Subject: A round underwater vehicle for basin and reservoir inspection

Hello,

We inspect locks, basins and reservoirs, and we build our own field equipment. We need a small, round, battery-powered underwater exploration vehicle that works on its own. It must move and turn in every direction and hold any attitude, because we look at walls, floors and the undersides of structures. We build one a year.

It works in fresh water down to 10 m, for an hour at cruising pace on one charge. It goes in through an 800 mm round hatch and under pipework, so it may be 300 mm high at most, however its drives stand. One person carries it: 12 kg at most. The water can be 4 °C, and on deck in the sun its skin reaches 60 °C.

It carries our scanning sonar, which is 45 mm in diameter, 80 mm long and 280 g. The lowest 28 mm of it is the window, and that must see the full circle. It also carries our 20 x 20 mm board camera, which must look anywhere from straight ahead to straight down.

It will touch walls, and no turning blade may meet a flat one. People grab it by whatever they reach, so 100 N on its rim or on the sonar's tip must do no harm. A pull on a line, from any side, must stop all its drives. Without power it must come up by itself.

We want to see its state by lights from all round, and to read out data without opening it. One person changes the batteries on the boat, with hand tools at most.

This is a mid-priced tool. Spend on keeping water out and on control, not on looks.

Regards,
Field Equipment

**Design reasoning**

**What the brief asks of the structure**

Ten metres of water is 0.1 MPa. On a hull 320 mm across that is 0.1 × π × 160² = 8.0 kN on each half. The other loads are a hand's 100 N on the rim or the sonar's tip, and temperature. Vehicle and displaced water must also match within about one per cent, so every gram of wall is paid for in lift. At one vehicle a year no piece can carry an expensive tool, so I cut, turn, spin or print.

**Six motions from three thrusters**

Six fixed thrusters would give all six motions without moving joints. The bought unit I choose weighs 0.59 kg, and 0.35 kg in water. Three more would add 1.8 kg and need over a litre of extra foam. Instead, three thrusters stand 120° apart at radius 244 mm, and each swivels about a radial shaft. Each thrust then has a vertical and a tangential part, which makes six components. The price is time: half a turn takes 180/230 = 0.8 s.

On an 11.1 V pack the 19 V, 21.6 N unit gives roughly 21.6 × (11.1/19)² = 7.4 N. One of them makes 7.4 × 0.244 = 1.8 N m of tilt. The vehicle's own righting moment is about 9 × 9.81 × 0.003 = 0.26 N m, kept small so that any attitude can be held.

**A saucer, not a ball**

The dry hull needs about 6.2 litres. As a sphere that is 228 mm across, and with the 80 mm sonar hung under it 308 mm high, which is too much. A saucer 320 mm wide and 100 mm high leaves room for the sonar and puts the shafts in its middle plane.

Each shell is spun from 2.5 mm aluminium 5052, with a 600 mm crown radius and a 20 mm edge. The crown's ideal buckling pressure is 1.21 × 70,000 × (2.5/600)² = 1.5 MPa. I count on a fifth of that for a spun shape, 0.29 MPa, or three times the load. At 1.5 mm the same sum gives 0.11 MPa, with nothing in reserve. Both shells have the same profile, so one mandrel serves.

**Opening it on a boat**

A bolted flange would need some twenty screws round a metre of rim. Water pressure holds the lid shut anyway. What can lift it is a hand on its arches, or inside pressure, which a relief valve in the lid limits to 35 mbar, or about 240 N. So the lid is a bayonet: six tabs under six lugs, a 33° twist and one lock screw.

The two rings are milled from cast acrylic, which also gives a clear band 20 mm high for the status lights. A 284 x 3 O-ring seals radially. The 8 kN passes through a flat shoulder at 0.7 MPa, not through the seal.

Acrylic grows more than aluminium. From a 20 °C cure to 60 °C the difference is 47 × 10⁻⁶ × 157 × 40 = 0.3 mm, so the rings lie in 2 mm of polyurethane, which is strained by 15%.

Shafts, cables and instruments all belong to the lower half. The lid carries no wire, and lifts away by its three arches.

**The swivels**

The thrust line crosses the swivel axis, so thrust puts no torque on the servo. If the thruster's weight in water sat 30 mm off the axis, it would ask 0.35 × 9.81 × 0.03 = 0.10 N m, plus seal friction and the lead's stiffness, both to be measured. The bus servo gives 0.4 N m continuously and 1.2 N m at peak on 7.4 V. An Oldham coupling takes up 1 mm between servo and shaft.

Each shaft runs in two bronze feedthroughs with an O-ring each and grease between. They screw together metal to metal through the 23.5 mm acrylic wall, so the thread does not squeeze the plastic.

Outside, two milled aluminium halves clamp the thruster, and a stub axle runs in a plastic bush on the guard ring. If a hand's 100 N at that bush went entirely into the shaft, the 7.95 mm journal would see 100 × 108.5 / 49 = 220 MPa. Annealed 316 would yield at about 205 MPa, so the shaft is cold-drawn bar, which yields at about 350 MPa or more.

**Ring, arches and floats**

The guard ring is 19 mm stainless tube with a 0.8 mm wall, rolled and welded shut. It weighs 0.76 kg and displaces 0.59 litres; a solid bar would weigh 4.7 kg. Three lower arches of 10 mm aluminium carry it. All arches are laser cut and welded to the shells, so no arch screw pierces the hull. Foam floats tied to the lower arches give lift, and five 10 g steel discs trim it.

**A free circle for the sonar**

A cage below the head would protect it, but its legs would stand in the scan. So the sonar hangs lowest, with its tip 160 mm under the shafts. A printed nylon mount grips its upper body, and a steel keel ring, the main ballast, ends 6 mm above the window. The camera tilts on a small servo in the dry, behind a bought 100 mm dome.

**Power, cables and the stop**

Three packs lie between the servos. The thruster pack holds 11.1 × 4.5 = 50 Wh: 1.1 h at a cruising 45 W, half an hour at 100 W. Two 37 Wh packs feed servos and electronics. Two computers steer by an inertial unit, a pressure sensor, the sonar and the camera.

A magnet key under the hull holds a reed switch shut, and pulling it cuts all three packs. Its line runs through an eye on the keel ring, which turns a pull from any side onto the key's axis.

Each thruster lead makes a free loop of about 250 mm to a clip under the hull, then lies fast to its potted penetrator. A sealed socket takes a data tether, since water stops radio.

**Putting it together**

Weld arches and clip studs to the lower shell, then fit mount, dome seat and bulkhead fittings. Bond in the acrylic ring with its feedthroughs, and lower in the servo plate. Push the thruster shafts through into their hubs. Add guard ring, boards and packs, then dome, sonar, keel ring and floats, then the lid, and last the trim discs and the key. A vacuum drawn at the vent checks the seals after each opening, except the relief valve's own, which goes in afterwards. Packs lift out between the deck's lobes once their plugs and straps are undone.

**Check against the brief**

- Six motions, any attitude: met by layout; thrust to be tested.
- Working on its own: computers and sensors are aboard; the control is to be tested.
- 10 m: met on the plain crown by the sum above; the whole hull is to be pressure tested.
- One hour: 1.1 h at 45 W by the sum above, which leaves only a tenth of the pack. Cold and age can take that, so it is to be tested at 4 °C, and the pack enlarged if it falls short. Full thrust gives half an hour.
- 12 kg: met, about 9 kg.
- 800 mm hatch: met, 708 mm over the arch tips.
- 300 mm height: met, 248 mm with a duct swung to its highest.
- Sonar's full circle: met on the level for all pieces. A duct at its lowest stays 43 mm above the window, and may touch the edge of a tall beam, as may the keel ring's lug; the beam's height is to be checked. The 1.5 mm safety line can cross the beam where it sinks, a miss that stays open: the line must be made neutral in water, or the buyer asked about its shadow.
- Camera from ahead to down: the 90° of travel is met. Looking level, the dome's ring cuts off what lies more than about 12° above the lens's axis, so lens, pivot or ring must change to suit; to be tested.
- 100 N: at the rim, the shaft's journal holds by the sum above; its pinned end, the arches, the ring and the welds are to be tested. At the sonar's tip the mount's bond sees 100 × 110 / 14,600 = 0.75 MPa, also to be tested; whether the soft boot bears it must be asked of the sonar's maker.
- Blades and walls: met; each turns inside its duct, and the ducts stay 50 mm inside the ring's outer edge.
- Stop line: the key needs 10 N, up to 20 N at the line; the pull from each side is to be tested.
- Rising without power: about 100 g of spare lift by estimate; to be trimmed in water.
- Lights: 21 behind the clear band, with gaps at the shafts; visibility to be tested.
- Data without opening: met by the tether socket.
- 4 to 60 °C: met for the ring bonds, at 15% strain, with a sealant rated for 25%, which is still to be chosen; the rest to be tested, after a check of the packs' heat limit.
- Battery change: hand tools only. Seating the greased seal takes about 250 N by estimate, a firm push for one person; to be tested.
- Cost: not costed; to be priced before release.

Weak spots still open: the sonar's head has no cage, so ashore the vehicle must lie on blocks under its lower arches; these blocks are still to be designed. The swivels have no hard stop, so only the controller protects the leads from winding up; each swivel needs a stop added. A hard radial blow beside a thruster takes up 1.5 mm, then goes through the clamp into the feedthrough, whose seat in the acrylic has to be worked out for it.

design.py (build123d, millimetres) builds the pieces and their assembly, and ends with product, the parts list, where each made piece names the folder of its shop programs. Its other words: bodies: what moves as one, the first standing still; joins: how the copies of a body hold; joints: a tree, each at 0 in the pose drawn; after: joints that move first; holds_by: the pair that keeps a setting, or hand, or load; stops: copies that meet at the end of a range; cables: drawn only; order: each copy with the way it comes from, and how far; show: about six seconds of the product at work; comes_out: pulls right out; yearly: how many are made in a year; spec: the ratings, loads, sizes and flows of such a product; turn: leaves its place by turning; drives: what moves each axis; balances: it walks, flies, swims or balances. Part 1 of 3:

FILE: design.py
"""An omnidirectional underwater vehicle: a dry saucer hull, three swivelling thrusters and a guard ring."""
from math import acos, asin, atan2, cos, degrees, hypot, pi, radians, sin, sqrt, tan

from build123d import *


# Layout. Bearings count anticlockwise from +x; heights count from the plane of the three swivel axes.
AXIS_Z = 160  # that plane over the sonar's tip
SPOKES = (90, 210, 330)  # thrusters
BAYS = (30, 150, 270)  # arches outside, packs inside
LEANS = (3, 10, 18)
SWIVEL_RANGE, SWIVEL_START = 300, -30  # from upright; the horn is clocked so that the duct stays on the side away from its lead
THRUSTER_R = 244

HULL_R, HULL_H, WALL, RIM_Z = 160, 100, 2.5, 10
CROWN_R, KNUCKLE_R = 600, 20
KNUCKLE_X = HULL_R - KNUCKLE_R
CROWN_Z = HULL_H / 2 - CROWN_R
CROWN_END = degrees(asin(KNUCKLE_X / (CROWN_R - KNUCKLE_R)))
KNUCKLE_Z = CROWN_Z + (CROWN_R - KNUCKLE_R) * cos(radians(CROWN_END))
# A place on a shell is a bearing and a slope, the lean of the skin's normal from upright.
PORT_SLOPE, PORT_THREAD, PORT_HOLE = 5.7, 10, 10.2  # M10 x 1 bulkhead fittings
SONAR_PORT, PRESSURE_PORT, DATA_PORT, SWITCH_PORT = 300, 180, 330, 0
PORTS = [(bearing, PORT_SLOPE) for bearing in (*BAYS, SONAR_PORT, PRESSURE_PORT, DATA_PORT, SWITCH_PORT)]
MAGNET_CATCH_Z, MAGNET_CATCH = 10, 0.4  # the key's bead in the switch's groove
PORT_NOSE, PORT_SHANK = 15, 14
MOUNT_SCREW_SLOPE = 1.6
NUT_SEAT = WALL + 0.05  # a flat nut bridges the hollow skin

# Under the hull's edge a P-clip on a weld stud holds each thruster's lead, and aims it clear of the duct's path
LEAD_D, LEAD_BEND = 6, 3.8  # its least bend radius, in diameters
LEAD_LOOP = (((-16, -48, 77), (-0.1, -1, 0)), ((-24, -94, 52), (-0.3, -0.6, -0.75)))  # places and ways, from the thruster's middle
CLIP_BEARING, CLIP_SLOPE, CLIP_TURN = -32, 13.5, 35  # from its thruster's bearing
CLIP_W, CLIP_T, CLIP_REACH, CLIP_TAIL, CLIP_HOLE = 10, 1.2, 11, 5, 4.4
STUD_L, STUD_FLANGE_D, STUD_FLANGE = 12, 5.5, 1  # ISO 13918 PT, M4
WASHER_D, WASHER_BORE, WASHER_T = 9, 4.3, 0.8  # ISO 7089, M4

# Holes
CLEAR = {2: 2.4, 3: 3.4, 4: 4.5, 5: 5.5}
SINK_D = 6.8  # for ISO 10642 M3
CBORE_D = 7.5  # for ISO 4762 M4
PITCH = {2: 0.4, 3: 0.5, 4: 0.7, 5: 0.8}
LEAD_IN, EDGE_BREAK, THREAD_LEAD = 0.5, 0.3, 0.7

# Bayonet closure in cast acrylic
BOND = 2  # polyurethane between shell and ring; from 4 to 60 C it is strained by 15% at most
KEY_W, KEY_H, KEY_PLAY = 6, 2, 0.1  # under each arch a key in the shell's rim centres and clocks the ring
BAND_TOP, RING_FOOT, RING_BORE_R = 8, -24, 137
OUTER_FLAT, INNER_FLAT = 159.5, 136  # seats of the feedthroughs
POCKET_R, POCKET_TOP, POCKET_CORNER = 149, 3, 9  # hollowed from its foot between the feedthroughs, for lift
PAD_X, PAD_W, PAD_TOP, PAD_CORNER = 123, 54, -18, 3  # ledges for the servo plate
PLATE_SCREWS = ((129, -19), (129, 19))
SEAL_BORE_R, SEAL_PLAY = 147.1, 0.15
SEAL_ID, SEAL_CORD, SEAL_GLAND, GROOVE_W, GROOVE_Z = 284, 3, 2.3, 4, 11  # stretched by 2%, and squeezed by 22%; by 11% with the thinnest cord and all the play
GROOVE_R = SEAL_BORE_R - SEAL_GLAND
SEAL_LEAD, SEAL_LEAD_ANGLE = 3, 20  # the lid ring's lead-in, whose mouth clears the ring all round; greased, it seats with about 250 N
NECK_R, NECK_TOP, NECK_LEAD, NECK_LEAD_ANGLE = 143, 28.5, 3, 20  # its cone centres the lid
LUG_R, LUG_TOP, LUG_ARC, LUG_CORNER = 146.2, 25, 29, 2.1
TAB_R, TAB_Z, TAB_TOP, TAB_PLAY, TAB_LEAD = 143.3, 17, 21, 0.3, 0.6
LUGS, TAB_ARCS = 6, (30, 22)  # wide and narrow by turns, so that the lid enters only with its arches between the thrusters
TABS = [(k * 360 / LUGS - TAB_ARCS[k % 2] / 2, TAB_ARCS[k % 2]) for k in range(LUGS)]  # each from its clockwise end
STOP_D, STOP_HOLE, STOP_L, STOP_TIP_R = 3, 3.05, 8, 145
STOP_Z = (TAB_Z + TAB_TOP) / 2
STOP_HALF = degrees(asin(STOP_D / 2 / TAB_R))
STOP_BEARINGS = [start - STOP_HALF for start, _ in TABS]  # a pin for each tab shares the hands' force
LID_TWIST = 360 / LUGS - sum(TAB_ARCS) / 2 - 2 * STOP_HALF
LID_FREE = (LUG_ARC + LID_TWIST) / 2  # tabs between the lugs

# Vent port in the lid's centre
VENT_D, VENT_H, VENT_EDGE, VENT_WELL_D, VENT_WELL = 20, 4, 2.5, 11, 2.8
VENT_THREAD, VENT_HOLE, VENT_SHANK, VENT_SEAL_D, VENT_SEAL_H = 12, 12.2, 11, 8.8, 1.15
VENT_NECK, VENT_NECK_D = 2, VENT_THREAD - 2 * THREAD_LEAD

# Guard ring
GUARD_R, GUARD_D = 332, 19
GUARD_WALL = 0.8
GUARD_SEAM, SEAM_ARC, SEAM_BEAD = 218, 0.6, 0.05  # its ends are butt welded all round, clear of the holes, and the bead is dressed
SOCKET_D, SOCKET_X = 15, 278  # the bush's flange stays 1.5 off the clamp, for the welded ring's scatter
SOCKET_BORE, SOCKET_BREAK = 13, 0.1
SOCKET_L = GUARD_R + GUARD_D / 2 - 0.5 - SOCKET_X  # it passes through the ring, so that the axle goes in from outside
BOSS_D, BOSS_L, BOSS_Z, BOSS_THREAD = 8, 13, -11, 7.5
WELD_PLAY = 0.1  # of sockets and bosses in the ring
BUSH_D, BUSH_L, BUSH_FLANGE_D, BUSH_FLANGE, BUSH_LEAD = 10, 10, 15, 1, 0.8  # 1.5 of polyurethane round it cures with the axle in place, and stays elastic

# Arches, in radius and height
ARCH_T = 10
ARCH_TIP_SLOPE, ARCH_TIP_H = 11.2, 2
ARCH_CREST, ARCH_END, ARCH_WAIST = (205, 55), (354, 9), (240, 28)
ARCH_GAP, NOTCH_R, NOTCH_END = 1, GUARD_D / 2 + 2, 145  # tips over the middle plane; the notch ends at this angle round the tube
NOTCH_CORNER, ARCH_SCREW_SEAT, ARCH_SLOT = 6, 14.5, 3  # lower arch; the ring screw's slot takes the ring's scatter
ARCH_EYE, ARCH_EYE_D = (217, 41), 4
ARCH_BEVEL = 1.5  # both edges of the foot, which is welded to its shell all round; the weld fills them
ARCH_HEEL = 7  # a scallop keeps that weld off the shell's rim
LOCK_R, LOCK_L, LOCK_SEAT, LOCK_CBORE_D, LOCK_HOLE_D, LOCK_HOLE = 349, 12, 7.5, 6.5, 5, 5  # a screw in a lower arch's tip stands into the upper one's
TRIM_AT, TRIM_D, TRIM_T, TRIMS = (178, 38), 24, 3, (2, 3)

# Floats
RED_D, RED_L, RED_EDGE, RED_R = 48, 62, 11, 251
RED_GROOVE = 8
WHITE_L, WHITE_W, WHITE_H, WHITE_EDGE, WHITE_CORNER, WHITE_R = 48, 70, 46, 12, 16, 288
WHITE_SLOT = 14
TIE_W, TIE_T, TIE_HOLE = 2.5, 1, 4

# Thruster, SeaBotix BTD150 type: z runs to its cap, the lug points to -y
CAN_D, CAN_TOP, CAN_FOOT, TAIL_D, TAIL_Z = 45, 42, -32, 22, -47
CAP_TOP, CAP_EDGE, CAP_SEAM = 62, 15, 0.5
BAIL_D, BAIL_Z = 3, 21
BLEED_AT, OUTLET_AT, OUTLET_WAY = (12, -8, 57), (-11, -9, 55), (-0.15, -0.6, 0.8)
DUCT_D, DUCT_BORE, DUCT_TOP, DUCT_FOOT = 94, 79, -41, -77
PROP_D, PROP_PITCH, PROP_Z = 76, 60, -58

# Thruster clamp and shafts
CLAMP_D, CLAMP_H, CLAMP_GAP, CLAMP_FLAT = 66, 34, 0.2, 31.5
CLAMP_SCREW_Y, CLAMP_SCREW_Z, CLAMP_SEAT, CLAMP_THREAD = 27.5, 9, 8, 14
PIN_D, PIN_L, PIN_X = 3, 30, 27.5
DOWEL_D, DOWEL_L, DOWEL_PLAY, DOWEL_DEPTH = 3, 12, 0.04, 7  # two hold the halves, and so shaft and axle, in line
SPIGOT_D, SPIGOT_L, SPIGOT_GRIP = 8, 8.5, 0.03
SHAFT_D, SHAFT_END_PLAY = 12, 0.2  # at its shoulder, and at the hub, which is its collar
SHAFT_SCREW_X, SHAFT_SCREW_SEAT, SHAFT_SCREW_FLAT = 191, 5, 8
JOURNAL_D, JOURNAL_PLAY, SHAFT_END_X = 8, 0.05, 114  # cold-drawn bar; it bears a hand on the ring
SHAFT_FLAT_L, SHAFT_FLAT, SHAFT_RAMP, SHAFT_LEAD = 6.5, 3.4, 30, 1  # the flat runs out in a ramp, which spares the seals
AXLE_L, AXLE_PLAY, AXLE_THREAD = 30, 0.05, 6

# Feedthroughs: the outer one passes through the acrylic, and the inner one screws onto it, M12 x 1
GLAND_THREAD, GLAND_HOLE, GLAND_SINK, GLAND_WALL = 12, 12.1, 16.1, OUTER_FLAT - INNER_FLAT
GLAND_PLAY, GLAND_PILOT_D, GLAND_PILOT = 0.1, 10.6, 3  # the pilot bottoms in the inner one, so the thread's force spares the acrylic
INNER_L, INNER_D, INNER_AF, INNER_HEX, INNER_RELIEF, INNER_THREAD_L, INNER_CORE_L = 15, 15, 18, 5, 1, 7.4, 9
OUTER_L, OUTER_NOSE_D, OUTER_AF, OUTER_HEX, OUTER_FLANGE_D, OUTER_FLANGE = 14, 11, 13, 5.5, 15.5, 1.5
OUTER_SHANK, OUTER_THREAD_L, GREASE_D, GREASE_L = GLAND_WALL + GLAND_PLAY + INNER_CORE_L, 9, 8.5, 26
GLAND_GROOVE_D, GLAND_GROOVE_W, OUTER_GROOVE_Z, INNER_GROOVE_Z = 10.4, 2, 3, 12
SMALL_CORD = 1.5

# Swivel servo, Dynamixel AX-12 faces, with its mount
SERVO_X, SERVO_DEPTH, SERVO_W, SERVO_HEAD, SERVO_TAIL = 98, 32, 32, 11.5, 38.5
SERVO_SCREWS = [(y, z) for y in (14.5, 30.5) for z in (-13.5, 13.5)]
SERVO_SOCKETS = ((6, 3), (18, 3))
HORN_D, HORN_H, HORN_PCD = 22, 5, 16
MOUNT_T, MOUNT_Y, MOUNT_WINDOW, MOUNT_CORNER = 6, (-20, 46), (-12, 37.5, 22.6), 3.2
MOUNT_SCREWS, MOUNT_NUT_HOLE = (-16, 42), 4.2  # from above, so that a servo lifts out by itself

# Oldham coupling of horn plate, disc and hub; it takes a servo that stands 1 off the shaft's axis
HORN_PLATE_T, HORN_PLATE_SEAT, HORN_CBORE_D = 3.5, 1.5, 4.2
DISC_T, TENON_W, TENON_H, TENON_PLAY, DISC_SLOT = 6.5, 4, 2.5, 0.08, 2.4
HUB_L, SET_SCREW_L = 7, 6
HUB_X = INNER_FLAT - GLAND_PLAY - INNER_L - SHAFT_END_PLAY - HUB_L
DISC_X = (SERVO_X + HORN_H + HORN_PLATE_T + HUB_X - DISC_T) / 2

# Servo plate, deck and what they carry
PLATE_T, PLATE_HUB_R, PLATE_EYE_R, PLATE_CORNER = 2, 48, 24, 3.5
PLATE_ARM = [(0, -28), (133.5, -28), (133.5, -11.5), (113.5, -11.5), (113.5, 11.5), (133.5, 11.5), (133.5, 24), (110, 48), (97, 48), (86, 38), (0, 38)]
PLATE_WINDOW = (54, 94, -9, 28)
POST_R, SHORT_POST, LONG_POST, POST_STUD, BOARD_T = 40, 6, 25, 6, 1.6
FOOT_L = 27  # the feet stop 1 over the shell, and back the plate when a plug is pushed home
DRIVER_R, BOARD_HOLE, BOARD_CORNER = 62, 3.2, 2
MOTOR_PLUG, SIDE_PLUG = (55, 8), (54.5, -8)  # in each bay: a thruster, and the kill switch, the bus or the pack
DRIVER_Z = PAD_TOP + PLATE_T + SHORT_POST
DECK_Z, DECK_T, DECK_W, DECK_R, DECK_HUB_R = DRIVER_Z + BOARD_T + LONG_POST, 3, 78, 96, 47
DECK_WINDOW, DECK_WINDOW_X = (36, 34), 64
DECK_NOTCH, DECK_NOTCH_AT = 26, (40, 38)  # in the second lobe, for a hand at the thruster pack's plug and fuse
DECK_BOSS_D, DECK_BOSS_H, PILOT_D = 7, 4, 2.3
MODULE_Z = DECK_Z + DECK_T + DECK_BOSS_H
CONVERTER, CONVERTER_X = (66, 76), 63  # along and across its lobe; its centre
# Its side-entry sockets: the middle of each mouth, from the board's centre
SOCKETS = {"pack": (14, -38), "leak": (-20, -38), "driver": (-18.5, 38), "pressure": (-6, 38), "servo pack": (5, 38), "servos": (17.5, 38),
           "control": (-33, 12), "vision": (-33, -12), "lights": (33, 15), "tilt": (33, -15)}
COMPUTER, COMPUTER_X, COMPUTER_SOCKETS = (39, 76), 76, [(-14.5, y) for y in (-22, -11, 0, 11, 22)]
IMU, ADAPTER, ADAPTER_X = (42, 33), (18, 48), 37
SOCKET_H, ANGLED_PLUG = 6, 7  # the computers' leads end in angled plugs, which stay 5 under the lid
HOLE_INSET = 4
PACK_L, PACK_W, PACK_H, PACK_X, PACK_Z = 96, 47, (25, 25, 36), 99.5, -28
TRAY_WALL, TRAY_PLAY, TRAY_RIM, TRAY_RIB_Y, TRAY_RIB_W = 2, 0.3, 8, 30, 10
STRAP_W, STRAP_T = 20, 1.5
LED_PITCH, LEDS, LED_W, LED_H, LED_Z = 33, 7, 10, 1.6, -3

# Camera dome and tilt unit
DOME_BEARING, DOME_SLOPE, DOME_D, DOME_WALL = SPOKES[0], 8.5, 100, 3
DOME_FLANGE_D, DOME_FLANGE, DOME_PCD, DOME_SCREWS = 118, 5, 110, 6
SEAT_H, SEAT_SPIGOT_D, SEAT_BORE, SEAT_DEPTH, SEAT_THREAD = 7, 92, 86, 7, 5.8
DOME_HOLE = SEAT_SPIGOT_D + 0.4
BEAD_W, BEAD_Z = 5, -1  # groove for the sealant round the spigot
DOME_SEAL_ID, DOME_CORD, DOME_GROOVE_W, DOME_GROOVE = 96, 2, 2.8, 1.5
DOME_RING_T, DOME_RING_BORE, DOME_RING_SHIFT = 8, 101, 2.5  # its weight, low and outboard, cancels the dome's lift
PROBE_D, PROBE_H, PROBE_SLOPE = 12, 3, 40  # a leak probe lies low in the dome, behind the camera
PIVOT_R, PIVOT_Z, PIVOT_SIDE, CAMERA_POSE = 92, -65, 24, 45
CAMERA_YAW = -30  # ahead, it looks between thruster and arch
MICRO_L, MICRO_W, MICRO_UP, MICRO_DOWN, MICRO_AX = 22.8, 12.2, 6.8, 15.9, 6.1
MICRO_EARS, MICRO_EAR_T, MICRO_HOLES, MICRO_HORN_Z, MICRO_HORN_PCD = 32.3, 2.5, (-19.2, 8.6), 15, 14
BRACKET_T, BRACKET_W, BRACKET_PAD, BRACKET_SCREWS = 4.5, 18, 9, (-5, 5)
BRACKET_SCREW_Z = 2
CRADLE_T, CAMERA_W, CAMERA_T, CAMERA_Z, CAMERA_SCREWS = 3, 20, 8, 30.5, (-7, 7)

# Sonar: its head hangs below all else, so that the window is free all round
SONAR_D, SONAR_L, SONAR_HEAD = 45, 80, 28
SONAR_TOP = SONAR_L - AXIS_Z
SONAR_OUTLET_Z = SONAR_TOP - 34
SONAR_MOUNT_D, SONAR_SLEEVE, SONAR_SLIT, SONAR_EAR, SONAR_CLAMP_AT = 53, 26, 1.5, (3, 7), (32, SONAR_TOP - 16)
SONAR_CLAMP_BEARING = SPOKES[2]
# Three ribs of the mount carry a steel keel ring, the main ballast, round the sonar's body; ribs and ring end over the beam
RIB_W, RIB_ROOT, RIB_FOOT, KEEL_R, KEEL_W, KEEL_T = 9, (28.5, 41), 8, 44, 11, 6
KEEL_CLEAR = 6  # the ring's underside over the window's upper edge
KEEL_TOP = SONAR_TOP - SONAR_L + SONAR_HEAD + KEEL_CLEAR + KEEL_T
# An eye bolt on a lug of the keel ring turns the safety line onto the key's axis, whichever way it is pulled
FAIRLEAD_R, FAIRLEAD_ROOT, FAIRLEAD_Z = 70, 4, 8.7  # the lug's fillet; where the bolt's thread begins
EYE_D, EYE_WIRE, EYE_THREAD, EYE_Z = 8, 3.5, 8, 9.5
LINE_D, LINE_TRAIL = 1.5, ((255, 50, 0), (350, -40, -90), (360, -150, -40), (405, -170, -5))  # it trails at the keel's depth, over the sonar's window: x, y and heading

UP, DOWN = (Align.CENTER, Align.CENTER, Align.MIN), (Align.CENTER, Align.CENTER, Align.MAX)
ALONG_X = Rot(0, 90, 0)  # lays a piece's z along x
AGAINST_X = Rot(0, -90, 0)
FLIP = Rot(180, 0, 0)


def polar(r, angle):
    return r * cos(radians(angle)), r * sin(radians(angle))


def skin(slope, depth=0):
    """Radius and height of the upper shell at that slope, depth under its outside."""
    r, z, radius = (0, CROWN_Z, CROWN_R) if slope <= CROWN_END else (KNUCKLE_X, KNUCKLE_Z, KNUCKLE_R)
    return r + (radius - depth) * sin(radians(slope)), z + (radius - depth) * cos(radians(slope))


def on_shell(side, bearing, slope, depth=0):
    """A place on the upper (1) or lower (-1) shell, with z pointing out of the hull."""
    r, z = skin(slope, depth)
    return Rot(0, 0, bearing) * Pos(r, 0, side * z) * Rot(0, slope if side > 0 else 180 - slope, 0)


SHELL_SCREWS = [on_shell(-1, bay, MOUNT_SCREW_SLOPE, WALL) * FLIP for bay in BAYS]  # their heads, inside the lower shell; they hold the sonar mount


def section(*points):
    """Half section of a round piece, in radius and height."""
    with BuildSketch(Plane.XZ) as half:
        with BuildLine():
            Polyline(*points, close=True)
        make_face()
    return half.sketch


def spigot_edge(height):
    """Radius at which a ring's bonded spigot follows the inside of a shell, at that height."""
    return KNUCKLE_X + sqrt((KNUCKLE_R - WALL - BOND) ** 2 - (height - KNUCKLE_Z) ** 2)


def corner_holes(size):
    return [(x * (size[0] / 2 - HOLE_INSET), y * (size[1] / 2 - HOLE_INSET)) for x in (-1, 1) for y in (-1, 1)]


# ---------------------------------------------------------------- hull

def shell_section(side):
    def at(slope, depth):
        r, z = skin(slope, depth)
        return r, side * z

    with BuildSketch(Plane.XZ) as half:
        with BuildLine():
            for depth in (0, WALL):
                ThreePointArc(at(0, depth), at(CROWN_END / 2, depth), at(CROWN_END, depth))
                ThreePointArc(at(CROWN_END, depth), at(45, depth), at(90, depth))
            Polyline(at(90, 0), (HULL_R, side * RIM_Z), (HULL_R - WALL, side * RIM_Z), at(90, WALL))
            Line(at(0, 0), at(0, WALL))
        make_face()
    return half.sketch


def sunk_hole():
    """Countersunk M3 hole, with the cone drawn on above the hollow face."""
    with BuildPart() as hole:
        revolve(section((0, 1), (SINK_D / 2 + 1, 1), (CLEAR[3] / 2, (CLEAR[3] - SINK_D) / 2), (CLEAR[3] / 2, -WALL - 1), (0, -WALL - 1)), Axis.Z)
    return hole.part


def key_notches():
    with BuildPart() as notches:
        with PolarLocations(HULL_R, 3, BAYS[0]):
            Box(4 * WALL, KEY_W + 2 * KEY_PLAY, 2 * (RIM_Z + KEY_H + TAB_PLAY))
    return notches.part


def make_upper_shell():
    with BuildPart() as shell:
        revolve(shell_section(1), Axis.Z)
        add(key_notches(), mode=Mode.SUBTRACT)
        Cylinder(VENT_HOLE / 2, 2 * HULL_H, mode=Mode.SUBTRACT)
    return shell.part


def make_lower_shell():
    hole = sunk_hole()
    with BuildPart() as shell:
        revolve(shell_section(-1), Axis.Z)
        add(key_notches(), mode=Mode.SUBTRACT)
        with Locations(on_shell(-1, DOME_BEARING, DOME_SLOPE)):
            Cylinder(DOME_HOLE / 2, 6 * WALL, mode=Mode.SUBTRACT)
        with Locations(*[on_shell(-1, *port) for port in PORTS]):
            Cylinder(PORT_HOLE / 2, 4 * WALL, mode=Mode.SUBTRACT)
        with Locations(*SHELL_SCREWS):
            add(hole, mode=Mode.SUBTRACT)
    return shell.part


def flatted_circle(radius, flat):
    """A circle with a flat toward each thruster."""
    with BuildSketch() as outline:
        Circle(radius)
        with Locations(*[Rot(0, 0, spoke) * Pos(flat, 0) for spoke in SPOKES]):
            Rectangle(radius, 2 * radius, align=(Align.MIN, Align.CENTER), mode=Mode.SUBTRACT)
    return outline.sketch


def pocket_outline():
    """The ring's hollow, which spares a block for each pair of feedthroughs."""
    with BuildSketch() as outline:
        Circle(POCKET_R)
        with PolarLocations(PAD_X, 3, SPOKES[0]):
            Rectangle(HULL_R - PAD_X, PAD_W, align=(Align.MIN, Align.CENTER), mode=Mode.SUBTRACT)
        fillet([v for v in outline.edges().filter_by(GeomType.LINE).vertices() if hypot(v.X, v.Y) > RING_BORE_R], POCKET_CORNER)
        fillet([v for v in outline.vertices() if hypot(v.X, v.Y) < INNER_FLAT], PAD_CORNER)
    return outline.sketch


STOPS = [Rot(0, 0, bearing) * Pos(STOP_TIP_R, 0, STOP_Z) * AGAINST_X for bearing in STOP_BEARINGS]


def toothed_circle(root, tip, teeth):
    """A circle with teeth outside or inside it, each from a bearing over an arc, rounded at their roots."""
    with BuildSketch() as outline:
        Circle(root)
        for a, arc in teeth:
            b, back = a + arc, 2 * root - tip
            with BuildLine():
                ThreePointArc(polar(tip, a), polar(tip, (a + b) / 2), polar(tip, b))
                Polyline(polar(tip, b), polar(back, b), polar(back, (a + b) / 2), polar(back, a), polar(tip, a))
            make_face(mode=Mode.ADD if tip > root else Mode.SUBTRACT)
        fillet([v for v in outline.vertices() if abs(hypot(v.X, v.Y) - root) < 0.01 and any(e.geom_type == GeomType.LINE and e.distance_to(v) < 1e-3 for e in outline.edges())], LUG_CORNER)
    return outline.sketch


SPIGOT_R = HULL_R - WALL - BOND
KEY_ARC = degrees(KEY_W / HULL_R)
NECK_CONE = ((NECK_R - NECK_LEAD * tan(radians(NECK_LEAD_ANGLE)), NECK_TOP), (NECK_R, NECK_TOP - NECK_LEAD))
SEAL_CONE = ((SEAL_BORE_R + SEAL_LEAD * tan(radians(SEAL_LEAD_ANGLE)), BAND_TOP), (SEAL_BORE_R, BAND_TOP + SEAL_LEAD))


def key_outline():
    return toothed_circle(SPIGOT_R, HULL_R, [(bay - KEY_ARC / 2, KEY_ARC) for bay in BAYS])


def lug_outline():
    return toothed_circle(NECK_R, LUG_R, [(start, LUG_ARC) for start, _ in TABS])


def tab_outline():
    return toothed_circle(SEAL_BORE_R, TAB_R, TABS)


def make_bayonet_ring():
    seal = SEAL_BORE_R - SEAL_PLAY
    with BuildPart() as ring:
        with BuildSketch(Plane.XZ):
            with BuildLine():
                Polyline((spigot_edge(-RING_FOOT), RING_FOOT), (0, RING_FOOT), (0, NECK_TOP), *NECK_CONE, (NECK_R, TAB_Z - TAB_PLAY),
                         (seal - LEAD_IN, TAB_Z - TAB_PLAY), (seal, TAB_Z - TAB_PLAY - LEAD_IN), (seal, GROOVE_Z + GROOVE_W), (GROOVE_R, GROOVE_Z + GROOVE_W),
                         (GROOVE_R, GROOVE_Z), (seal, GROOVE_Z), (seal, BAND_TOP), (SPIGOT_R, BAND_TOP), (SPIGOT_R, -KNUCKLE_Z))
                RadiusArc((SPIGOT_R, -KNUCKLE_Z), (spigot_edge(-RING_FOOT), RING_FOOT), SPIGOT_R - KNUCKLE_X)
            make_face()
        revolve(axis=Axis.Z)
        extrude(Pos(0, 0, -RIM_Z) * flatted_circle(HULL_R, OUTER_FLAT), RIM_Z + BAND_TOP)  # the clear band
        extrude(Pos(0, 0, -RIM_Z) * key_outline(), -KEY_H)
        extrude(Pos(0, 0, TAB_TOP + TAB_PLAY) * lug_outline(), LUG_TOP - TAB_TOP - TAB_PLAY)
        extrude(Pos(0, 0, PAD_TOP) * flatted_circle(RING_BORE_R, INNER_FLAT), HULL_H, mode=Mode.SUBTRACT)
        extrude(Pos(0, 0, POCKET_TOP) * pocket_outline(), -HULL_H, mode=Mode.SUBTRACT)
        for spoke in SPOKES:
            with Locations(Rot(0, 0, spoke)):
                with Locations(Pos(INNER_FLAT, 0) * AGAINST_X):
                    CounterSinkHole(GLAND_HOLE / 2, GLAND_SINK / 2, GLAND_WALL, 90)
                with Locations(*[(x, y, PAD_TOP) for x, y in PLATE_SCREWS]):
                    Cylinder(3 / 2, PAD_TOP - RING_FOOT, align=DOWN, mode=Mode.SUBTRACT)
        with Locations(*STOPS):
            Cylinder(STOP_HOLE / 2, STOP_L + 2, align=UP, mode=Mode.SUBTRACT)
    return ring.part


def make_lid_ring():
    with BuildPart() as ring:
        with BuildSketch(Plane.XZ):
            with BuildLine():
                Polyline((spigot_edge(TAB_TOP), TAB_TOP), (0, TAB_TOP), (0, TAB_Z), (SEAL_BORE_R, TAB_Z), *SEAL_CONE[::-1], (HULL_R, BAND_TOP), (HULL_R, RIM_Z), (SPIGOT_R, RIM_Z), (SPIGOT_R, KNUCKLE_Z))
                RadiusArc((spigot_edge(TAB_TOP), TAB_TOP), (SPIGOT_R, KNUCKLE_Z), SPIGOT_R - KNUCKLE_X)
            make_face()
        revolve(axis=Axis.Z)
        extrude(tab_outline(), HULL_H, mode=Mode.SUBTRACT)
        chamfer(ring.faces().sort_by(Axis.Z)[-1].inner_wires()[0].edges(), TAB_LEAD)  # leads the tabs under the lugs
        with BuildSketch(Plane.XY.offset(RIM_Z)):
            add(key_outline())
            Circle(POCKET_R, mode=Mode.SUBTRACT)
        extrude(amount=KEY_H)
    return ring.part


def make_vent_port():
    well = VENT_H - VENT_WELL
    with BuildPart() as port:
        revolve(section((5 / 2, -VENT_SHANK), (VENT_NECK_D / 2, -VENT_SHANK), (VENT_THREAD / 2, THREAD_LEAD - VENT_SHANK), (VENT_THREAD / 2, -VENT_NECK), (VENT_NECK_D / 2, -VENT_NECK),
                        (VENT_NECK_D / 2, 0), (VENT_D / 2, 0), (VENT_D / 2, VENT_H), (VENT_WELL_D / 2, VENT_H), (VENT_WELL_D / 2, well),
                        (VENT_SEAL_D / 2, well), (VENT_SEAL_D / 2, well - VENT_SEAL_H), (5 / 2, well - VENT_SEAL_H)), Axis.Z)
        fillet(port.edges().group_by(Axis.Z)[-1].sort_by(SortBy.RADIUS)[-1], VENT_EDGE)
    return port.part


def make_dome_seat():
    with BuildPart() as seat:
        with Locations((0, 0, SEAT_H)):
            Cylinder(DOME_FLANGE_D / 2, SEAT_H + SEAT_DEPTH, align=DOWN)
        with Locations((0, 0, -CROWN_R)):
            Sphere(CROWN_R, rotation=(90, 0, 0), mode=Mode.SUBTRACT)  # it lies on the shell's crown
        with Locations((0, 0, BEAD_Z)):
            Cylinder(SEAT_SPIGOT_D / 2 + BEAD_W, SEAT_DEPTH, align=DOWN, mode=Mode.SUBTRACT)
        with Locations((0, 0, SEAT_H)):
            Cylinder(SEAT_SPIGOT_D / 2, SEAT_H + SEAT_DEPTH, align=DOWN)
        Hole(SEAT_BORE / 2)
        with BuildSketch(Plane.XY.offset(SEAT_H)):
            Circle((DOME_SEAL_ID + DOME_CORD + DOME_GROOVE_W) / 2)
            Circle((DOME_SEAL_ID + DOME_CORD - DOME_GROOVE_W) / 2, mode=Mode.SUBTRACT)
        extrude(amount=-DOME_GROOVE, mode=Mode.SUBTRACT)
        with Locations((0, 0, SEAT_H)), PolarLocations(DOME_PCD / 2, DOME_SCREWS):
            add(blind_thread(3, SEAT_THREAD), mode=Mode.SUBTRACT)
    return seat.part


DOME_HOLES = [polar(DOME_PCD / 2, k * 360 / DOME_SCREWS) for k in range(DOME_SCREWS)]


def dome_ring_outline():
    with BuildSketch() as outline:
        with Locations((-DOME_RING_SHIFT, 0)):
            Circle(DOME_FLANGE_D / 2 + DOME_RING_SHIFT)
        Circle(DOME_RING_BORE / 2, mode=Mode.SUBTRACT)
    return outline.sketch


def make_dome_ring():
    """It spreads the screws' load over the dome's flange."""
    with BuildPart() as ring:
        extrude(dome_ring_outline(), DOME_RING_T)
        with Locations(*DOME_HOLES):
            Hole(CLEAR[3] / 2)
    return ring.part


def make_trim_weight():
    with BuildPart() as disc:
        Cylinder(TRIM_D / 2, TRIM_T, align=UP)
        Hole(CLEAR[5] / 2)
    return disc.part


def drilled_depth(d, thread):
    """Full-diameter depth of the core hole under a blind thread."""
    return thread + 1.6 * PITCH[d]


def blind_hole(d, depth):
    """A hole down from z = 0, with the drill's point under it."""
    return Solid.revolve(Face(Wire.make_polygon([(0, 0, 1), (d / 2, 0, 1), (d / 2, 0, -depth), (0, 0, -depth - d / 2 / tan(radians(59)))])), 360, Axis.Z)


def blind_thread(d, thread):
    """A tapped hole down from z = 0, with the core hole and the drill's point under it."""
    core, depth = (d - PITCH[d]) / 2, drilled_depth(d, thread)
    return Solid.revolve(Face(Wire.make_polygon([(0, 0, 1), (d / 2, 0, 1), (d / 2, 0, -thread), (core, 0, -thread), (core, 0, -depth), (0, 0, -depth - core / tan(radians(59)))])), 360, Axis.Z)


# ---------------------------------------------------------------- guard ring, arches and floats

def guard_section(bearing, proud=0):
    with BuildSketch(Plane.XZ.rotated((0, 0, bearing))) as tube, Locations(Pos(GUARD_R, 0) * Rot(0, 0, 90)):
        Circle(GUARD_D / 2 + proud)
        Circle(GUARD_D / 2 - GUARD_WALL - proud, mode=Mode.SUBTRACT)
    return tube.sketch


def make_guard_ring():
    with BuildPart() as ring:
        revolve(guard_section(GUARD_SEAM + SEAM_ARC / 2), Axis.Z, 360 - SEAM_ARC)
        with Locations(*[Rot(0, 0, spoke) * Pos(GUARD_R, 0) * ALONG_X for spoke in SPOKES]):
            Cylinder((SOCKET_D + WELD_PLAY) / 2, 2 * GUARD_D, mode=Mode.SUBTRACT)
        with Locations(*[polar(GUARD_R, bay) for bay in BAYS]):
            Cylinder((BOSS_D + WELD_PLAY) / 2, GUARD_D, align=DOWN, mode=Mode.SUBTRACT)
        revolve(guard_section(GUARD_SEAM - SEAM_ARC / 2, SEAM_BEAD), Axis.Z, SEAM_ARC)  # the butt weld
    return ring.part


def make_ring_socket():
    with BuildPart() as socket:
        Cylinder(SOCKET_D / 2, SOCKET_L, align=UP)
        Hole(SOCKET_BORE / 2)
        chamfer(socket.edges().filter_by(GeomType.CIRCLE), SOCKET_BREAK)
    return socket.part


def make_ring_boss():
    with BuildPart() as boss:
        Cylinder(BOSS_D / 2, BOSS_L, align=DOWN)
        chamfer(boss.edges().filter_by(GeomType.CIRCLE), EDGE_BREAK)
        add(blind_thread(4, BOSS_THREAD), mode=Mode.SUBTRACT)
    return boss.part


ARCH_TIP = (skin(ARCH_TIP_SLOPE)[0], skin(ARCH_TIP_SLOPE)[1] + ARCH_TIP_H)
NOTCH_LIP = (GUARD_R + polar(NOTCH_R, NOTCH_END)[0], polar(NOTCH_R, NOTCH_END)[1])
ARCH_BACK = (ARCH_TIP, ARCH_CREST, ARCH_END)
ARCH_BELLY = (skin(90), ARCH_WAIST, NOTCH_LIP)


def arch_outline(lower):
    """An arch in radius and distance from the middle plane. The upper one's notch slides along the ring; the lower one's has a floor for the boss."""
    with BuildSketch() as outline:
        with BuildLine():
            ThreePointArc(*ARCH_BACK)
            Polyline(ARCH_END, (ARCH_END[0], ARCH_GAP), (GUARD_R, ARCH_GAP), NOTCH_LIP)
            ThreePointArc(*ARCH_BELLY)
            ThreePointArc(skin(90), skin(45), skin(CROWN_END))
            RadiusArc(skin(ARCH_TIP_SLOPE), skin(CROWN_END), CROWN_R)
            Line(skin(ARCH_TIP_SLOPE), ARCH_TIP)
        make_face()
        with Locations((GUARD_R, 0)):
            if lower:
                RectangleRounded(2 * NOTCH_R, -2 * BOSS_Z, NOTCH_CORNER, mode=Mode.SUBTRACT)
            else:
                Circle(NOTCH_R, mode=Mode.SUBTRACT)
        with Locations(ARCH_EYE):
            Circle(ARCH_EYE_D / 2, mode=Mode.SUBTRACT)
        with Locations(skin(90)):
            Circle(ARCH_HEEL, mode=Mode.SUBTRACT)
    return outline.sketch


def foot_edges(arch):
    return [edge for edge in arch.edges().filter_by(GeomType.CIRCLE) if round(edge.radius) in (CROWN_R, KNUCKLE_R)]


ARCH_LOCK = Pos(LOCK_R, ARCH_GAP) * Rot(90, 0, 0)


def make_upper_arch():
    with BuildPart() as arch:
        extrude(arch_outline(False), ARCH_T / 2, both=True)
        chamfer(foot_edges(arch), ARCH_BEVEL)
        with Locations(ARCH_LOCK):
            add(blind_hole(LOCK_HOLE_D, LOCK_HOLE), mode=Mode.SUBTRACT)
    return arch.part


def ring_screw_slot(width):
    with BuildSketch(Plane.XZ.offset(-ARCH_SCREW_SEAT)) as slot, Locations((GUARD_R, 0)):
        SlotCenterToCenter(ARCH_SLOT, width)
    return slot.sketch


def make_lower_arch():
    with BuildPart() as arch:
        extrude(arch_outline(True), ARCH_T / 2, both=True)
        chamfer(foot_edges(arch), ARCH_BEVEL)
        extrude(ring_screw_slot(CLEAR[4]), ARCH_SCREW_SEAT, mode=Mode.SUBTRACT)
        extrude(ring_screw_slot(CBORE_D), -GUARD_D, mode=Mode.SUBTRACT)
        with Locations(Pos(LOCK_R, LOCK_SEAT) * Rot(-90, 0, 0)):
            Cylinder(3 / 2, 2 * LOCK_SEAT, mode=Mode.SUBTRACT)
            Cylinder(LOCK_CBORE_D / 2, GUARD_D, align=UP, mode=Mode.SUBTRACT)
        with Locations(TRIM_AT):
            Hole(5 / 2)
    return arch.part


def on_lower_arch(points, r, half):
    """The middle of a chord of the lower arch's edge, about radius r, with x along it."""
    arc = Edge.make_three_point_arc(*points)
    a, b = (arc.find_intersection_points(Axis((r + s, 0, 0), (0, 1, 0)))[0] for s in (-half, half))
    return Pos((a.X + b.X) / 2, 0, -(a.Y + b.Y) / 2) * Rot(0, degrees(atan2(b.Y - a.Y, b.X - a.X)), 0)


def to_edge(place, points):
    """Distance from a place to an edge of the lower arch."""
    return Edge.make_three_point_arc(*[(r, 0, -z) for r, z in points]).distance_to(place.position)


RED_PLACE = on_lower_arch(ARCH_BELLY, RED_R, RED_L / 2 - 1) * Pos(0, 0, RED_D / 2 - RED_GROOVE)
WHITE_PLACE = on_lower_arch(ARCH_BACK, WHITE_R, 1)


def make_red_float():
    with BuildPart() as body:
        Cylinder(RED_D / 2, RED_L, rotation=(0, 90, 0))
        fillet(body.edges().filter_by(GeomType.CIRCLE), RED_EDGE)
        with Locations((0, 0, RED_GROOVE - RED_D / 2)):
            Box(2 * RED_L, ARCH_T, RED_D, align=DOWN, mode=Mode.SUBTRACT)  # it rides on the lower arch
        Cylinder(TIE_HOLE / 2, 2 * RED_D, rotation=(90, 0, 0), mode=Mode.SUBTRACT)
    return body.part


WHITE_HOLES = [(0, side * (ARCH_T / 2 + TIE_T)) for side in (-1, 1)]


def make_white_float():
    with BuildPart() as body:
        with BuildSketch(Plane.XY.offset(WHITE_SLOT)):
            RectangleRounded(WHITE_L, WHITE_W, WHITE_CORNER)
        extrude(amount=-WHITE_H)
        fillet(body.edges().group_by(Axis.Z)[0] + body.edges().group_by(Axis.Z)[-1], WHITE_EDGE)
        Box(2 * WHITE_L, ARCH_T, WHITE_H, align=UP, mode=Mode.SUBTRACT)  # it hangs under the lower arch
        with Locations(*WHITE_HOLES):
            Hole(TIE_HOLE / 2)
    return body.part


def band(loop, thickness, width):
    """A closed strap round an outline in y and z."""
    with BuildPart() as strap:
        with BuildSketch(Plane.YZ):
            add(loop)
            offset(amount=thickness)
            add(loop, mode=Mode.SUBTRACT)
        extrude(amount=width / 2, both=True)
    return strap.part


def make_red_tie():
    foot = (ARCH_T / 2, -to_edge(RED_PLACE, ARCH_BACK))
    leaves = degrees(atan2(foot[1], foot[0]) + acos(RED_D / 2 / hypot(*foot)))
    with BuildSketch() as loop:
        with BuildLine():
            Line((0, 0), (RED_D / 2, 0))
            CenterArc((0, 0), RED_D / 2, leaves, -leaves)
            Polyline(polar(RED_D / 2, leaves), foot, (0, foot[1]))
            mirror(about=Plane.YZ)
        make_face()
    with BuildPart() as tie:
        add(band(loop.sketch, TIE_T, TIE_W))
        with Locations((0, -RED_D / 2 - 2, -1.5)):
            Box(4.7, 3.6, 5)  # head
    return tie.part


def make_white_tie():
    with BuildSketch() as loop:
        with Locations((0, WHITE_SLOT - WHITE_H)):
            Rectangle(ARCH_T, WHITE_H - WHITE_SLOT + to_edge(WHITE_PLACE, ARCH_BELLY), align=(Align.CENTER, Align.MIN))
    with BuildPart() as tie:
        add(band(loop.sketch, TIE_T, TIE_W))
        with Locations((0, 0, WHITE_SLOT - WHITE_H)):
            Box(4.7, 5, 3.6, align=DOWN)  # head
    return tie.part


# ---------------------------------------------------------------- swivel

def clamp_outline():
    with BuildSketch() as outline:
        Circle(CLAMP_D / 2)
        Circle(CAN_D / 2, mode=Mode.SUBTRACT)
        with Locations((CLAMP_GAP / 2, 0)):
            Rectangle(CLAMP_FLAT - CLAMP_GAP / 2, CLAMP_D, align=(Align.MIN, Align.CENTER), mode=Mode.INTERSECT)
    return outline.sketch


def make_clamp_half():
    """Two alike face each other: each has its screws' heads and a dowel on one side, and threads and a hole for the other's dowel on the other."""
    with BuildPart() as half:
        extrude(clamp_outline(), CLAMP_H / 2, both=True)
        with Locations(Pos(CLAMP_FLAT, 0) * ALONG_X):
            CounterSinkHole(SPIGOT_D / 2, SPIGOT_D / 2 + LEAD_IN, CLAMP_FLAT, 90)
        with Locations((PIN_X, 0)):
            Hole(PIN_D / 2)
        for z in (-CLAMP_SCREW_Z, CLAMP_SCREW_Z):
            with Locations(Pos(CLAMP_SEAT, CLAMP_SCREW_Y, z) * ALONG_X):
                Cylinder(CLEAR[4] / 2, CLAMP_D, mode=Mode.SUBTRACT)
                Cylinder(CBORE_D / 2, CLAMP_D, align=UP, mode=Mode.SUBTRACT)
                Box(CBORE_D, CBORE_D, CLAMP_D, align=(Align.CENTER, Align.MIN, Align.MIN), mode=Mode.SUBTRACT)  # the head's pocket is open to the side
            with Locations(Pos(CLAMP_GAP / 2, -CLAMP_SCREW_Y, z) * ALONG_X):
                Cylinder((4 - PITCH[4]) / 2, CLAMP_D, mode=Mode.SUBTRACT)
                Cylinder(4 / 2, CLAMP_THREAD, align=UP, mode=Mode.SUBTRACT)
        for side, d in ((1, DOWEL_D), (-1, DOWEL_D + DOWEL_PLAY)):
            with Locations(Pos(CLAMP_GAP / 2, side * CLAMP_SCREW_Y) * AGAINST_X):
                add(blind_hole(d, DOWEL_DEPTH), mode=Mode.SUBTRACT)
    return half.part


# The shaft's z runs outward from its inner end; its flat faces -x, which is the thruster's up.
SHAFT_SHOULDER = OUTER_FLAT + OUTER_L + SHAFT_END_PLAY - SHAFT_END_X
SHAFT_SEAT = THRUSTER_R - CLAMP_FLAT - SHAFT_END_X
SHAFT_PIN = THRUSTER_R - PIN_X - SHAFT_END_X
SHAFT_L = SHAFT_SEAT + SPIGOT_L
SHAFT_SCREW = Pos(0, -SHAFT_SCREW_SEAT, SHAFT_SCREW_X - SHAFT_END_X) * Rot(90, 0, 0)


def make_swivel_shaft():
    journal, spigot = (JOURNAL_D - JOURNAL_PLAY) / 2, (SPIGOT_D + SPIGOT_GRIP) / 2
    with BuildPart() as shaft:
        revolve(section((0, 0), (journal - LEAD_IN, 0), (journal, SHAFT_LEAD), (journal, SHAFT_SHOULDER), (SHAFT_D / 2 - LEAD_IN, SHAFT_SHOULDER), (SHAFT_D / 2, SHAFT_SHOULDER + LEAD_IN),
                        (SHAFT_D / 2, SHAFT_SEAT), (spigot, SHAFT_SEAT), (spigot, SHAFT_L - 1), (spigot - EDGE_BREAK, SHAFT_L), (0, SHAFT_L)), Axis.Z)
        ramp = (JOURNAL_D / 2 - SHAFT_FLAT) / tan(radians(SHAFT_RAMP))
        extrude(section((-SHAFT_FLAT, 0), (-SHAFT_FLAT, SHAFT_FLAT_L), (-JOURNAL_D / 2, SHAFT_FLAT_L + ramp), (-JOURNAL_D / 2, 0)), JOURNAL_D, both=True, mode=Mode.SUBTRACT)
        with Locations(Pos(0, 0, SHAFT_PIN) * ALONG_X):
            Hole(PIN_D / 2)
        with Locations(SHAFT_SCREW):
            Box(SHAFT_D, SHAFT_SCREW_FLAT, SHAFT_D, align=UP, mode=Mode.SUBTRACT)
            Hole(4 / 2)
    return shaft.part


AXLE_PIN = PIN_X - CLAMP_FLAT + SPIGOT_L


def make_stub_axle():
    with BuildPart() as axle:
        Cylinder((SPIGOT_D - AXLE_PLAY) / 2, AXLE_L, align=UP)
        chamfer(axle.edges().filter_by(GeomType.CIRCLE), LEAD_IN)
        with Locations(Pos(0, 0, AXLE_PIN) * ALONG_X):
            Hole(PIN_D / 2)
        with Locations((0, 0, AXLE_L)):
            add(blind_thread(4, AXLE_THREAD), mode=Mode.SUBTRACT)  # for the rod that sets and draws it
    return axle.part


def make_outer_feedthrough():
    bore, pilot, shank, end = JOURNAL_D / 2, GLAND_PILOT_D / 2, GLAND_THREAD / 2, -OUTER_SHANK
    with BuildPart() as gland:
        revolve(section((0, end), (pilot, end), (pilot, end + GLAND_PILOT), (shank, end + GLAND_PILOT + shank - pilot), (shank, 0), (OUTER_FLANGE_D / 2, 0), (OUTER_FLANGE_D / 2, OUTER_FLANGE),
                        (OUTER_NOSE_D / 2, OUTER_FLANGE), (OUTER_NOSE_D / 2, OUTER_L), (0, OUTER_L)), Axis.Z)
        with BuildSketch():
            RegularPolygon(OUTER_AF / 2, 6, major_radius=False)
        extrude(amount=OUTER_HEX)
        with Locations((0, 0, OUTER_L)):
            CounterSinkHole(bore, bore + LEAD_IN, OUTER_L + OUTER_SHANK, 90)
        revolve(section((0, end), (GREASE_D / 2, end), (GREASE_D / 2, end + GREASE_L), (0, end + GREASE_L + GREASE_D / 2 / tan(radians(59)))), Axis.Z, mode=Mode.SUBTRACT)  # grease room
        with Locations((0, 0, OUTER_GROOVE_Z)):
            Cylinder(GLAND_GROOVE_D / 2, GLAND_GROOVE_W, mode=Mode.SUBTRACT)
    return gland.part


def make_inner_feedthrough():
    bore = JOURNAL_D / 2
    with BuildPart() as gland:
        Cylinder(INNER_D / 2, INNER_L, align=UP)
        with BuildSketch():
            RegularPolygon(INNER_AF / 2, 6, major_radius=False)
        extrude(amount=INNER_HEX)
        with Locations((0, 0, INNER_L)):
            CounterSinkHole(bore, bore + LEAD_IN, INNER_L, 90)
        for d, depth in ((GLAND_HOLE, INNER_RELIEF), (GLAND_THREAD, INNER_THREAD_L), (GLAND_THREAD - 1, INNER_CORE_L)):
            Cylinder(d / 2, depth, align=UP, mode=Mode.SUBTRACT)
        with Locations(Pos(0, 0, INNER_CORE_L) * FLIP):
            CounterSinkHole(bore, bore + LEAD_IN, 1, 90)
        with Locations((0, 0, INNER_GROOVE_Z)):
            Cylinder(GLAND_GROOVE_D / 2, GLAND_GROOVE_W, mode=Mode.SUBTRACT)
    return gland.part


HORN_HOLES = [polar(HORN_PCD / 2, 45 + 90 * k) for k in range(4)]


def tenon_outline(turn):
    with BuildSketch() as outline:
        Circle(HORN_D / 2)
        Rectangle(2 * HORN_D, TENON_W, rotation=turn, mode=Mode.INTERSECT)
    return outline.sketch


def make_horn_plate():
    with BuildPart() as plate:
        Cylinder(HORN_D / 2, HORN_PLATE_T, align=UP)
        extrude(tenon_outline(90), HORN_PLATE_T + TENON_H)
        with Locations(*[(*hole, HORN_PLATE_T) for hole in HORN_HOLES]):
            CounterBoreHole(CLEAR[2] / 2, HORN_CBORE_D / 2, HORN_PLATE_T - HORN_PLATE_SEAT, HORN_PLATE_T)
    return plate.part

def make_coupling_disc():
    with BuildPart() as disc:
        Cylinder(HORN_D / 2, DISC_T, align=UP)
        with Locations(Rot(0, 0, 90), Pos(0, 0, DISC_T)):
            Box(2 * HORN_D, TENON_W + TENON_PLAY, 2 * DISC_SLOT, mode=Mode.SUBTRACT)
    return disc.part


def make_coupling_hub():
    with BuildPart() as hub:
        Cylinder(HORN_D / 2, HUB_L, align=UP)
        extrude(tenon_outline(0), -TENON_H)
        with Locations((0, 0, HUB_L)):
            CounterSinkHole(JOURNAL_D / 2, JOURNAL_D / 2 + LEAD_IN, HUB_L + TENON_H, 90)
        with Locations(Pos(0, 0, HUB_L / 2) * AGAINST_X):
            Cylinder(4 / 2, HORN_D, align=UP, mode=Mode.SUBTRACT)
    return hub.part


def mount_outline():
    with BuildSketch() as outline:
        with Locations((sum(MOUNT_Y) / 2, 0)):
            RectangleRounded(MOUNT_Y[1] - MOUNT_Y[0], SERVO_W, 1)
        with Locations((sum(MOUNT_WINDOW[:2]) / 2, 0)):
            RectangleRounded(MOUNT_WINDOW[1] - MOUNT_WINDOW[0], MOUNT_WINDOW[2], MOUNT_CORNER, mode=Mode.SUBTRACT)
    return outline.sketch


def make_servo_mount():
    with BuildPart() as mount:
        extrude(mount_outline(), MOUNT_T)
        with Locations(*SERVO_SCREWS):
            Hole(CLEAR[2] / 2)
        with Locations(*[Pos(x, 0, MOUNT_T / 2) * Rot(90, 0, 0) for x in MOUNT_SCREWS]):
            Hole(CLEAR[3] / 2)
    return mount.part


# ---------------------------------------------------------------- inside the hull

def round_spokes(points, spokes=SPOKES):
    return [tuple((Rot(0, 0, spoke) * Pos(*p)).position)[:2] for spoke in spokes for p in points]


POSTS = [polar(POST_R, bay) for bay in BAYS]
MOUNT_HOLES = round_spokes([(SERVO_X + MOUNT_T / 2, y) for y in MOUNT_SCREWS])
PLATE_HOLES = round_spokes(PLATE_SCREWS)
PIVOT = Pos(PIVOT_R, 0) * Rot(0, 0, CAMERA_YAW)
BRACKET_HOLES = round_spokes([tuple((PIVOT * Pos(y, BRACKET_SCREW_Z - PIVOT_SIDE)).position) for y in BRACKET_SCREWS], [DOME_BEARING])


def plate_outline():
    x0, x1, y0, y1 = PLATE_WINDOW
    with BuildSketch() as outline:
        Circle(PLATE_HUB_R)
        with PolarLocations(0, 3, SPOKES[0]):
            Polygon(*PLATE_ARM, align=None)
        fillet(outline.vertices(), PLATE_CORNER)
        Circle(PLATE_EYE_R, mode=Mode.SUBTRACT)
        with PolarLocations(0, 3, SPOKES[0]), Locations(((x0 + x1) / 2, (y0 + y1) / 2)):
            RectangleRounded(x1 - x0, y1 - y0, 2 * PLATE_CORNER, mode=Mode.SUBTRACT)
    return outline.sketch


def make_servo_plate():
    with BuildPart() as plate:
        extrude(plate_outline(), PLATE_T)
        with Locations(*PLATE_HOLES, *BRACKET_HOLES, *POSTS):
            Hole(CLEAR[3] / 2)
        with Locations(*MOUNT_HOLES):
            Hole(MOUNT_NUT_HOLE / 2)
    return plate.part


IMU_HOLES = corner_holes(IMU)[::3]
ADAPTER_HOLES = [(0, side * (ADAPTER[1] / 2 - HOLE_INSET)) for side in (-1, 1)]
DECK_HOLES = [*round_spokes([(CONVERTER_X + x, y) for x, y in corner_holes(CONVERTER)], SPOKES[:1]),
              *round_spokes([(COMPUTER_X + x, y) for x, y in corner_holes(COMPUTER)], SPOKES[1:]),
              *round_spokes([(ADAPTER_X + x, y) for x, y in ADAPTER_HOLES], SPOKES[1:2]), *IMU_HOLES]


def deck_outline():
    with BuildSketch() as outline:
        Circle(DECK_HUB_R)
        with PolarLocations(DECK_R / 2, 3, SPOKES[0]):
            Rectangle(DECK_R, DECK_W)
        fillet([v for v in outline.vertices() if hypot(v.X, v.Y) > DECK_R], 2 * PLATE_CORNER)
        fillet([v for v in outline.vertices() if hypot(v.X, v.Y) < DECK_W], PLATE_CORNER)
        with PolarLocations(DECK_WINDOW_X, 3, SPOKES[0]):
            RectangleRounded(*DECK_WINDOW, 2 * PLATE_CORNER, mode=Mode.SUBTRACT)
        with Locations(Rot(0, 0, SPOKES[1]) * Pos(*DECK_NOTCH_AT)):
            RectangleRounded(DECK_NOTCH, DECK_NOTCH, PLATE_CORNER, mode=Mode.SUBTRACT)
    return outline.sketch


def make_deck():
    with BuildPart() as deck:
        extrude(deck_outline(), DECK_T)
        with Locations(*POSTS):
            Hole(CLEAR[3] / 2)
        with Locations(*DECK_HOLES):
            Cylinder(DECK_BOSS_D / 2, DECK_T + DECK_BOSS_H, align=UP)
            Hole(PILOT_D / 2)
    return deck.part


def make_driver_board():
    with BuildPart() as board:
        Cylinder(DRIVER_R, BOARD_T, align=UP)
        with Locations(*POSTS):
            Hole(BOARD_HOLE / 2)
    return board.part


def bare_board(size, holes):
    with BuildPart() as board:
        with BuildSketch():
            RectangleRounded(*size, BOARD_CORNER)
            with Locations(*holes):
                Circle(BOARD_HOLE / 2, mode=Mode.SUBTRACT)
        extrude(amount=BOARD_T)
    return board.part


def make_converter_board():
    return bare_board(CONVERTER, corner_holes(CONVERTER))


def make_battery_tray():
    length, width = PACK_L + 2 * TRAY_PLAY, PACK_W + 2 * TRAY_PLAY
    with BuildPart() as tray:
        with Locations((PACK_X, -TRAY_RIB_Y, PACK_Z), (PACK_X, TRAY_RIB_Y, PACK_Z)):
            Box(width, TRAY_RIB_W, HULL_H / 2, align=DOWN)
        with Locations((0, 0, -CROWN_Z)):
            Sphere(CROWN_R - WALL - 0.1, rotation=(90, 0, 0), mode=Mode.INTERSECT)  # the feet are bonded to the shell
        with BuildSketch(Plane.XY.offset(PACK_Z - TRAY_WALL)), Locations((PACK_X, 0)):
            RectangleRounded(width + 2 * TRAY_WALL, length + 2 * TRAY_WALL, 2 * TRAY_WALL)
        extrude(amount=TRAY_WALL + TRAY_RIM)
        with BuildSketch(Plane.XY.offset(PACK_Z)), Locations((PACK_X, 0)):
            RectangleRounded(width, length, TRAY_WALL)
        extrude(amount=TRAY_RIM, mode=Mode.SUBTRACT)
        with Locations(*[(PACK_X + side * (PACK_W / 2 + TRAY_WALL), 0, PACK_Z) for side in (-1, 1)]):
            Box(2 * TRAY_WALL, STRAP_W + 2, 3 * TRAY_RIM, mode=Mode.SUBTRACT)  # ways for the strap
    return tray.part


# The tilt unit's frame: z is the servo's output axis, x points down, and the ears seat on z = 0.
BRACKET_TOP = PIVOT_Z - PAD_TOP
MICRO_MID = MICRO_AX - MICRO_L / 2


def make_camera_bracket():
    with BuildPart() as bracket:
        with Locations((BRACKET_TOP, 0, 0)):
            Box(MICRO_HOLES[1] + 3.5 - BRACKET_TOP, BRACKET_W, BRACKET_T, align=(Align.MIN, Align.CENTER, Align.MAX))
        fillet(bracket.edges().filter_by(Axis.Z).group_by(Axis.X)[-1], 5)
        with Locations((BRACKET_TOP, 0, -BRACKET_T)):
            Box(BRACKET_PAD, BRACKET_W, 2 * BRACKET_T + BRACKET_SCREW_Z, align=(Align.MIN, Align.CENTER, Align.MIN))
        with Locations((MICRO_MID, 0)):
            Box(MICRO_L + 0.5, MICRO_W + 0.5, 3 * BRACKET_T, mode=Mode.SUBTRACT)
        with Locations(*[(x, 0) for x in MICRO_HOLES]):
            Hole(1.7 / 2)
        with Locations(*[Pos(BRACKET_TOP, y, BRACKET_SCREW_Z) * ALONG_X for y in BRACKET_SCREWS]):
            Cylinder(PILOT_D / 2, BRACKET_PAD, align=UP, mode=Mode.SUBTRACT)
    return bracket.part


# Cradle and camera look along their x.
def make_camera_cradle():
    with BuildPart() as cradle:
        with BuildSketch(Plane.XY.offset(MICRO_HORN_Z)):
            Circle(CAMERA_W / 2)
            with Locations((-CAMERA_T - CRADLE_T, 0)):
                Rectangle(CAMERA_T + CRADLE_T, CAMERA_W, align=(Align.MIN, Align.CENTER))
        extrude(amount=CRADLE_T)
        with Locations((-CAMERA_T, 0, MICRO_HORN_Z)):
            Box(CRADLE_T, CAMERA_W, CAMERA_Z + CAMERA_W / 2 - MICRO_HORN_Z, align=(Align.MAX, Align.CENTER, Align.MIN))
        with Locations((0, -MICRO_HORN_PCD / 2), (0, MICRO_HORN_PCD / 2)):
            Hole(CLEAR[2] / 2)
        with Locations(*[Pos(0, 0, CAMERA_Z + z) * ALONG_X for z in CAMERA_SCREWS]):
            Hole(CLEAR[2] / 2)
    return cradle.part


SONAR_JAWS = Rot(0, 0, SONAR_CLAMP_BEARING)
SONAR_CLAMP = SONAR_JAWS * Pos(SONAR_CLAMP_AT[0], -SONAR_SLIT / 2 - SONAR_EAR[0], SONAR_CLAMP_AT[1]) * Rot(90, 0, 0)
KEEL_HOLES = [polar(KEEL_R, bay) for bay in BAYS]
FAIRLEAD = Rot(0, 0, SWITCH_PORT) * Pos(FAIRLEAD_R, 0)
SONAR_INSERTS = [*[on_shell(-1, bay, MOUNT_SCREW_SLOPE, -0.3) * FLIP for bay in BAYS], SONAR_CLAMP * Pos(0, 0, -SONAR_SLIT - sum(SONAR_EAR)) * FLIP,
                 *[Pos(*hole, KEEL_TOP) * FLIP for hole in KEEL_HOLES]]
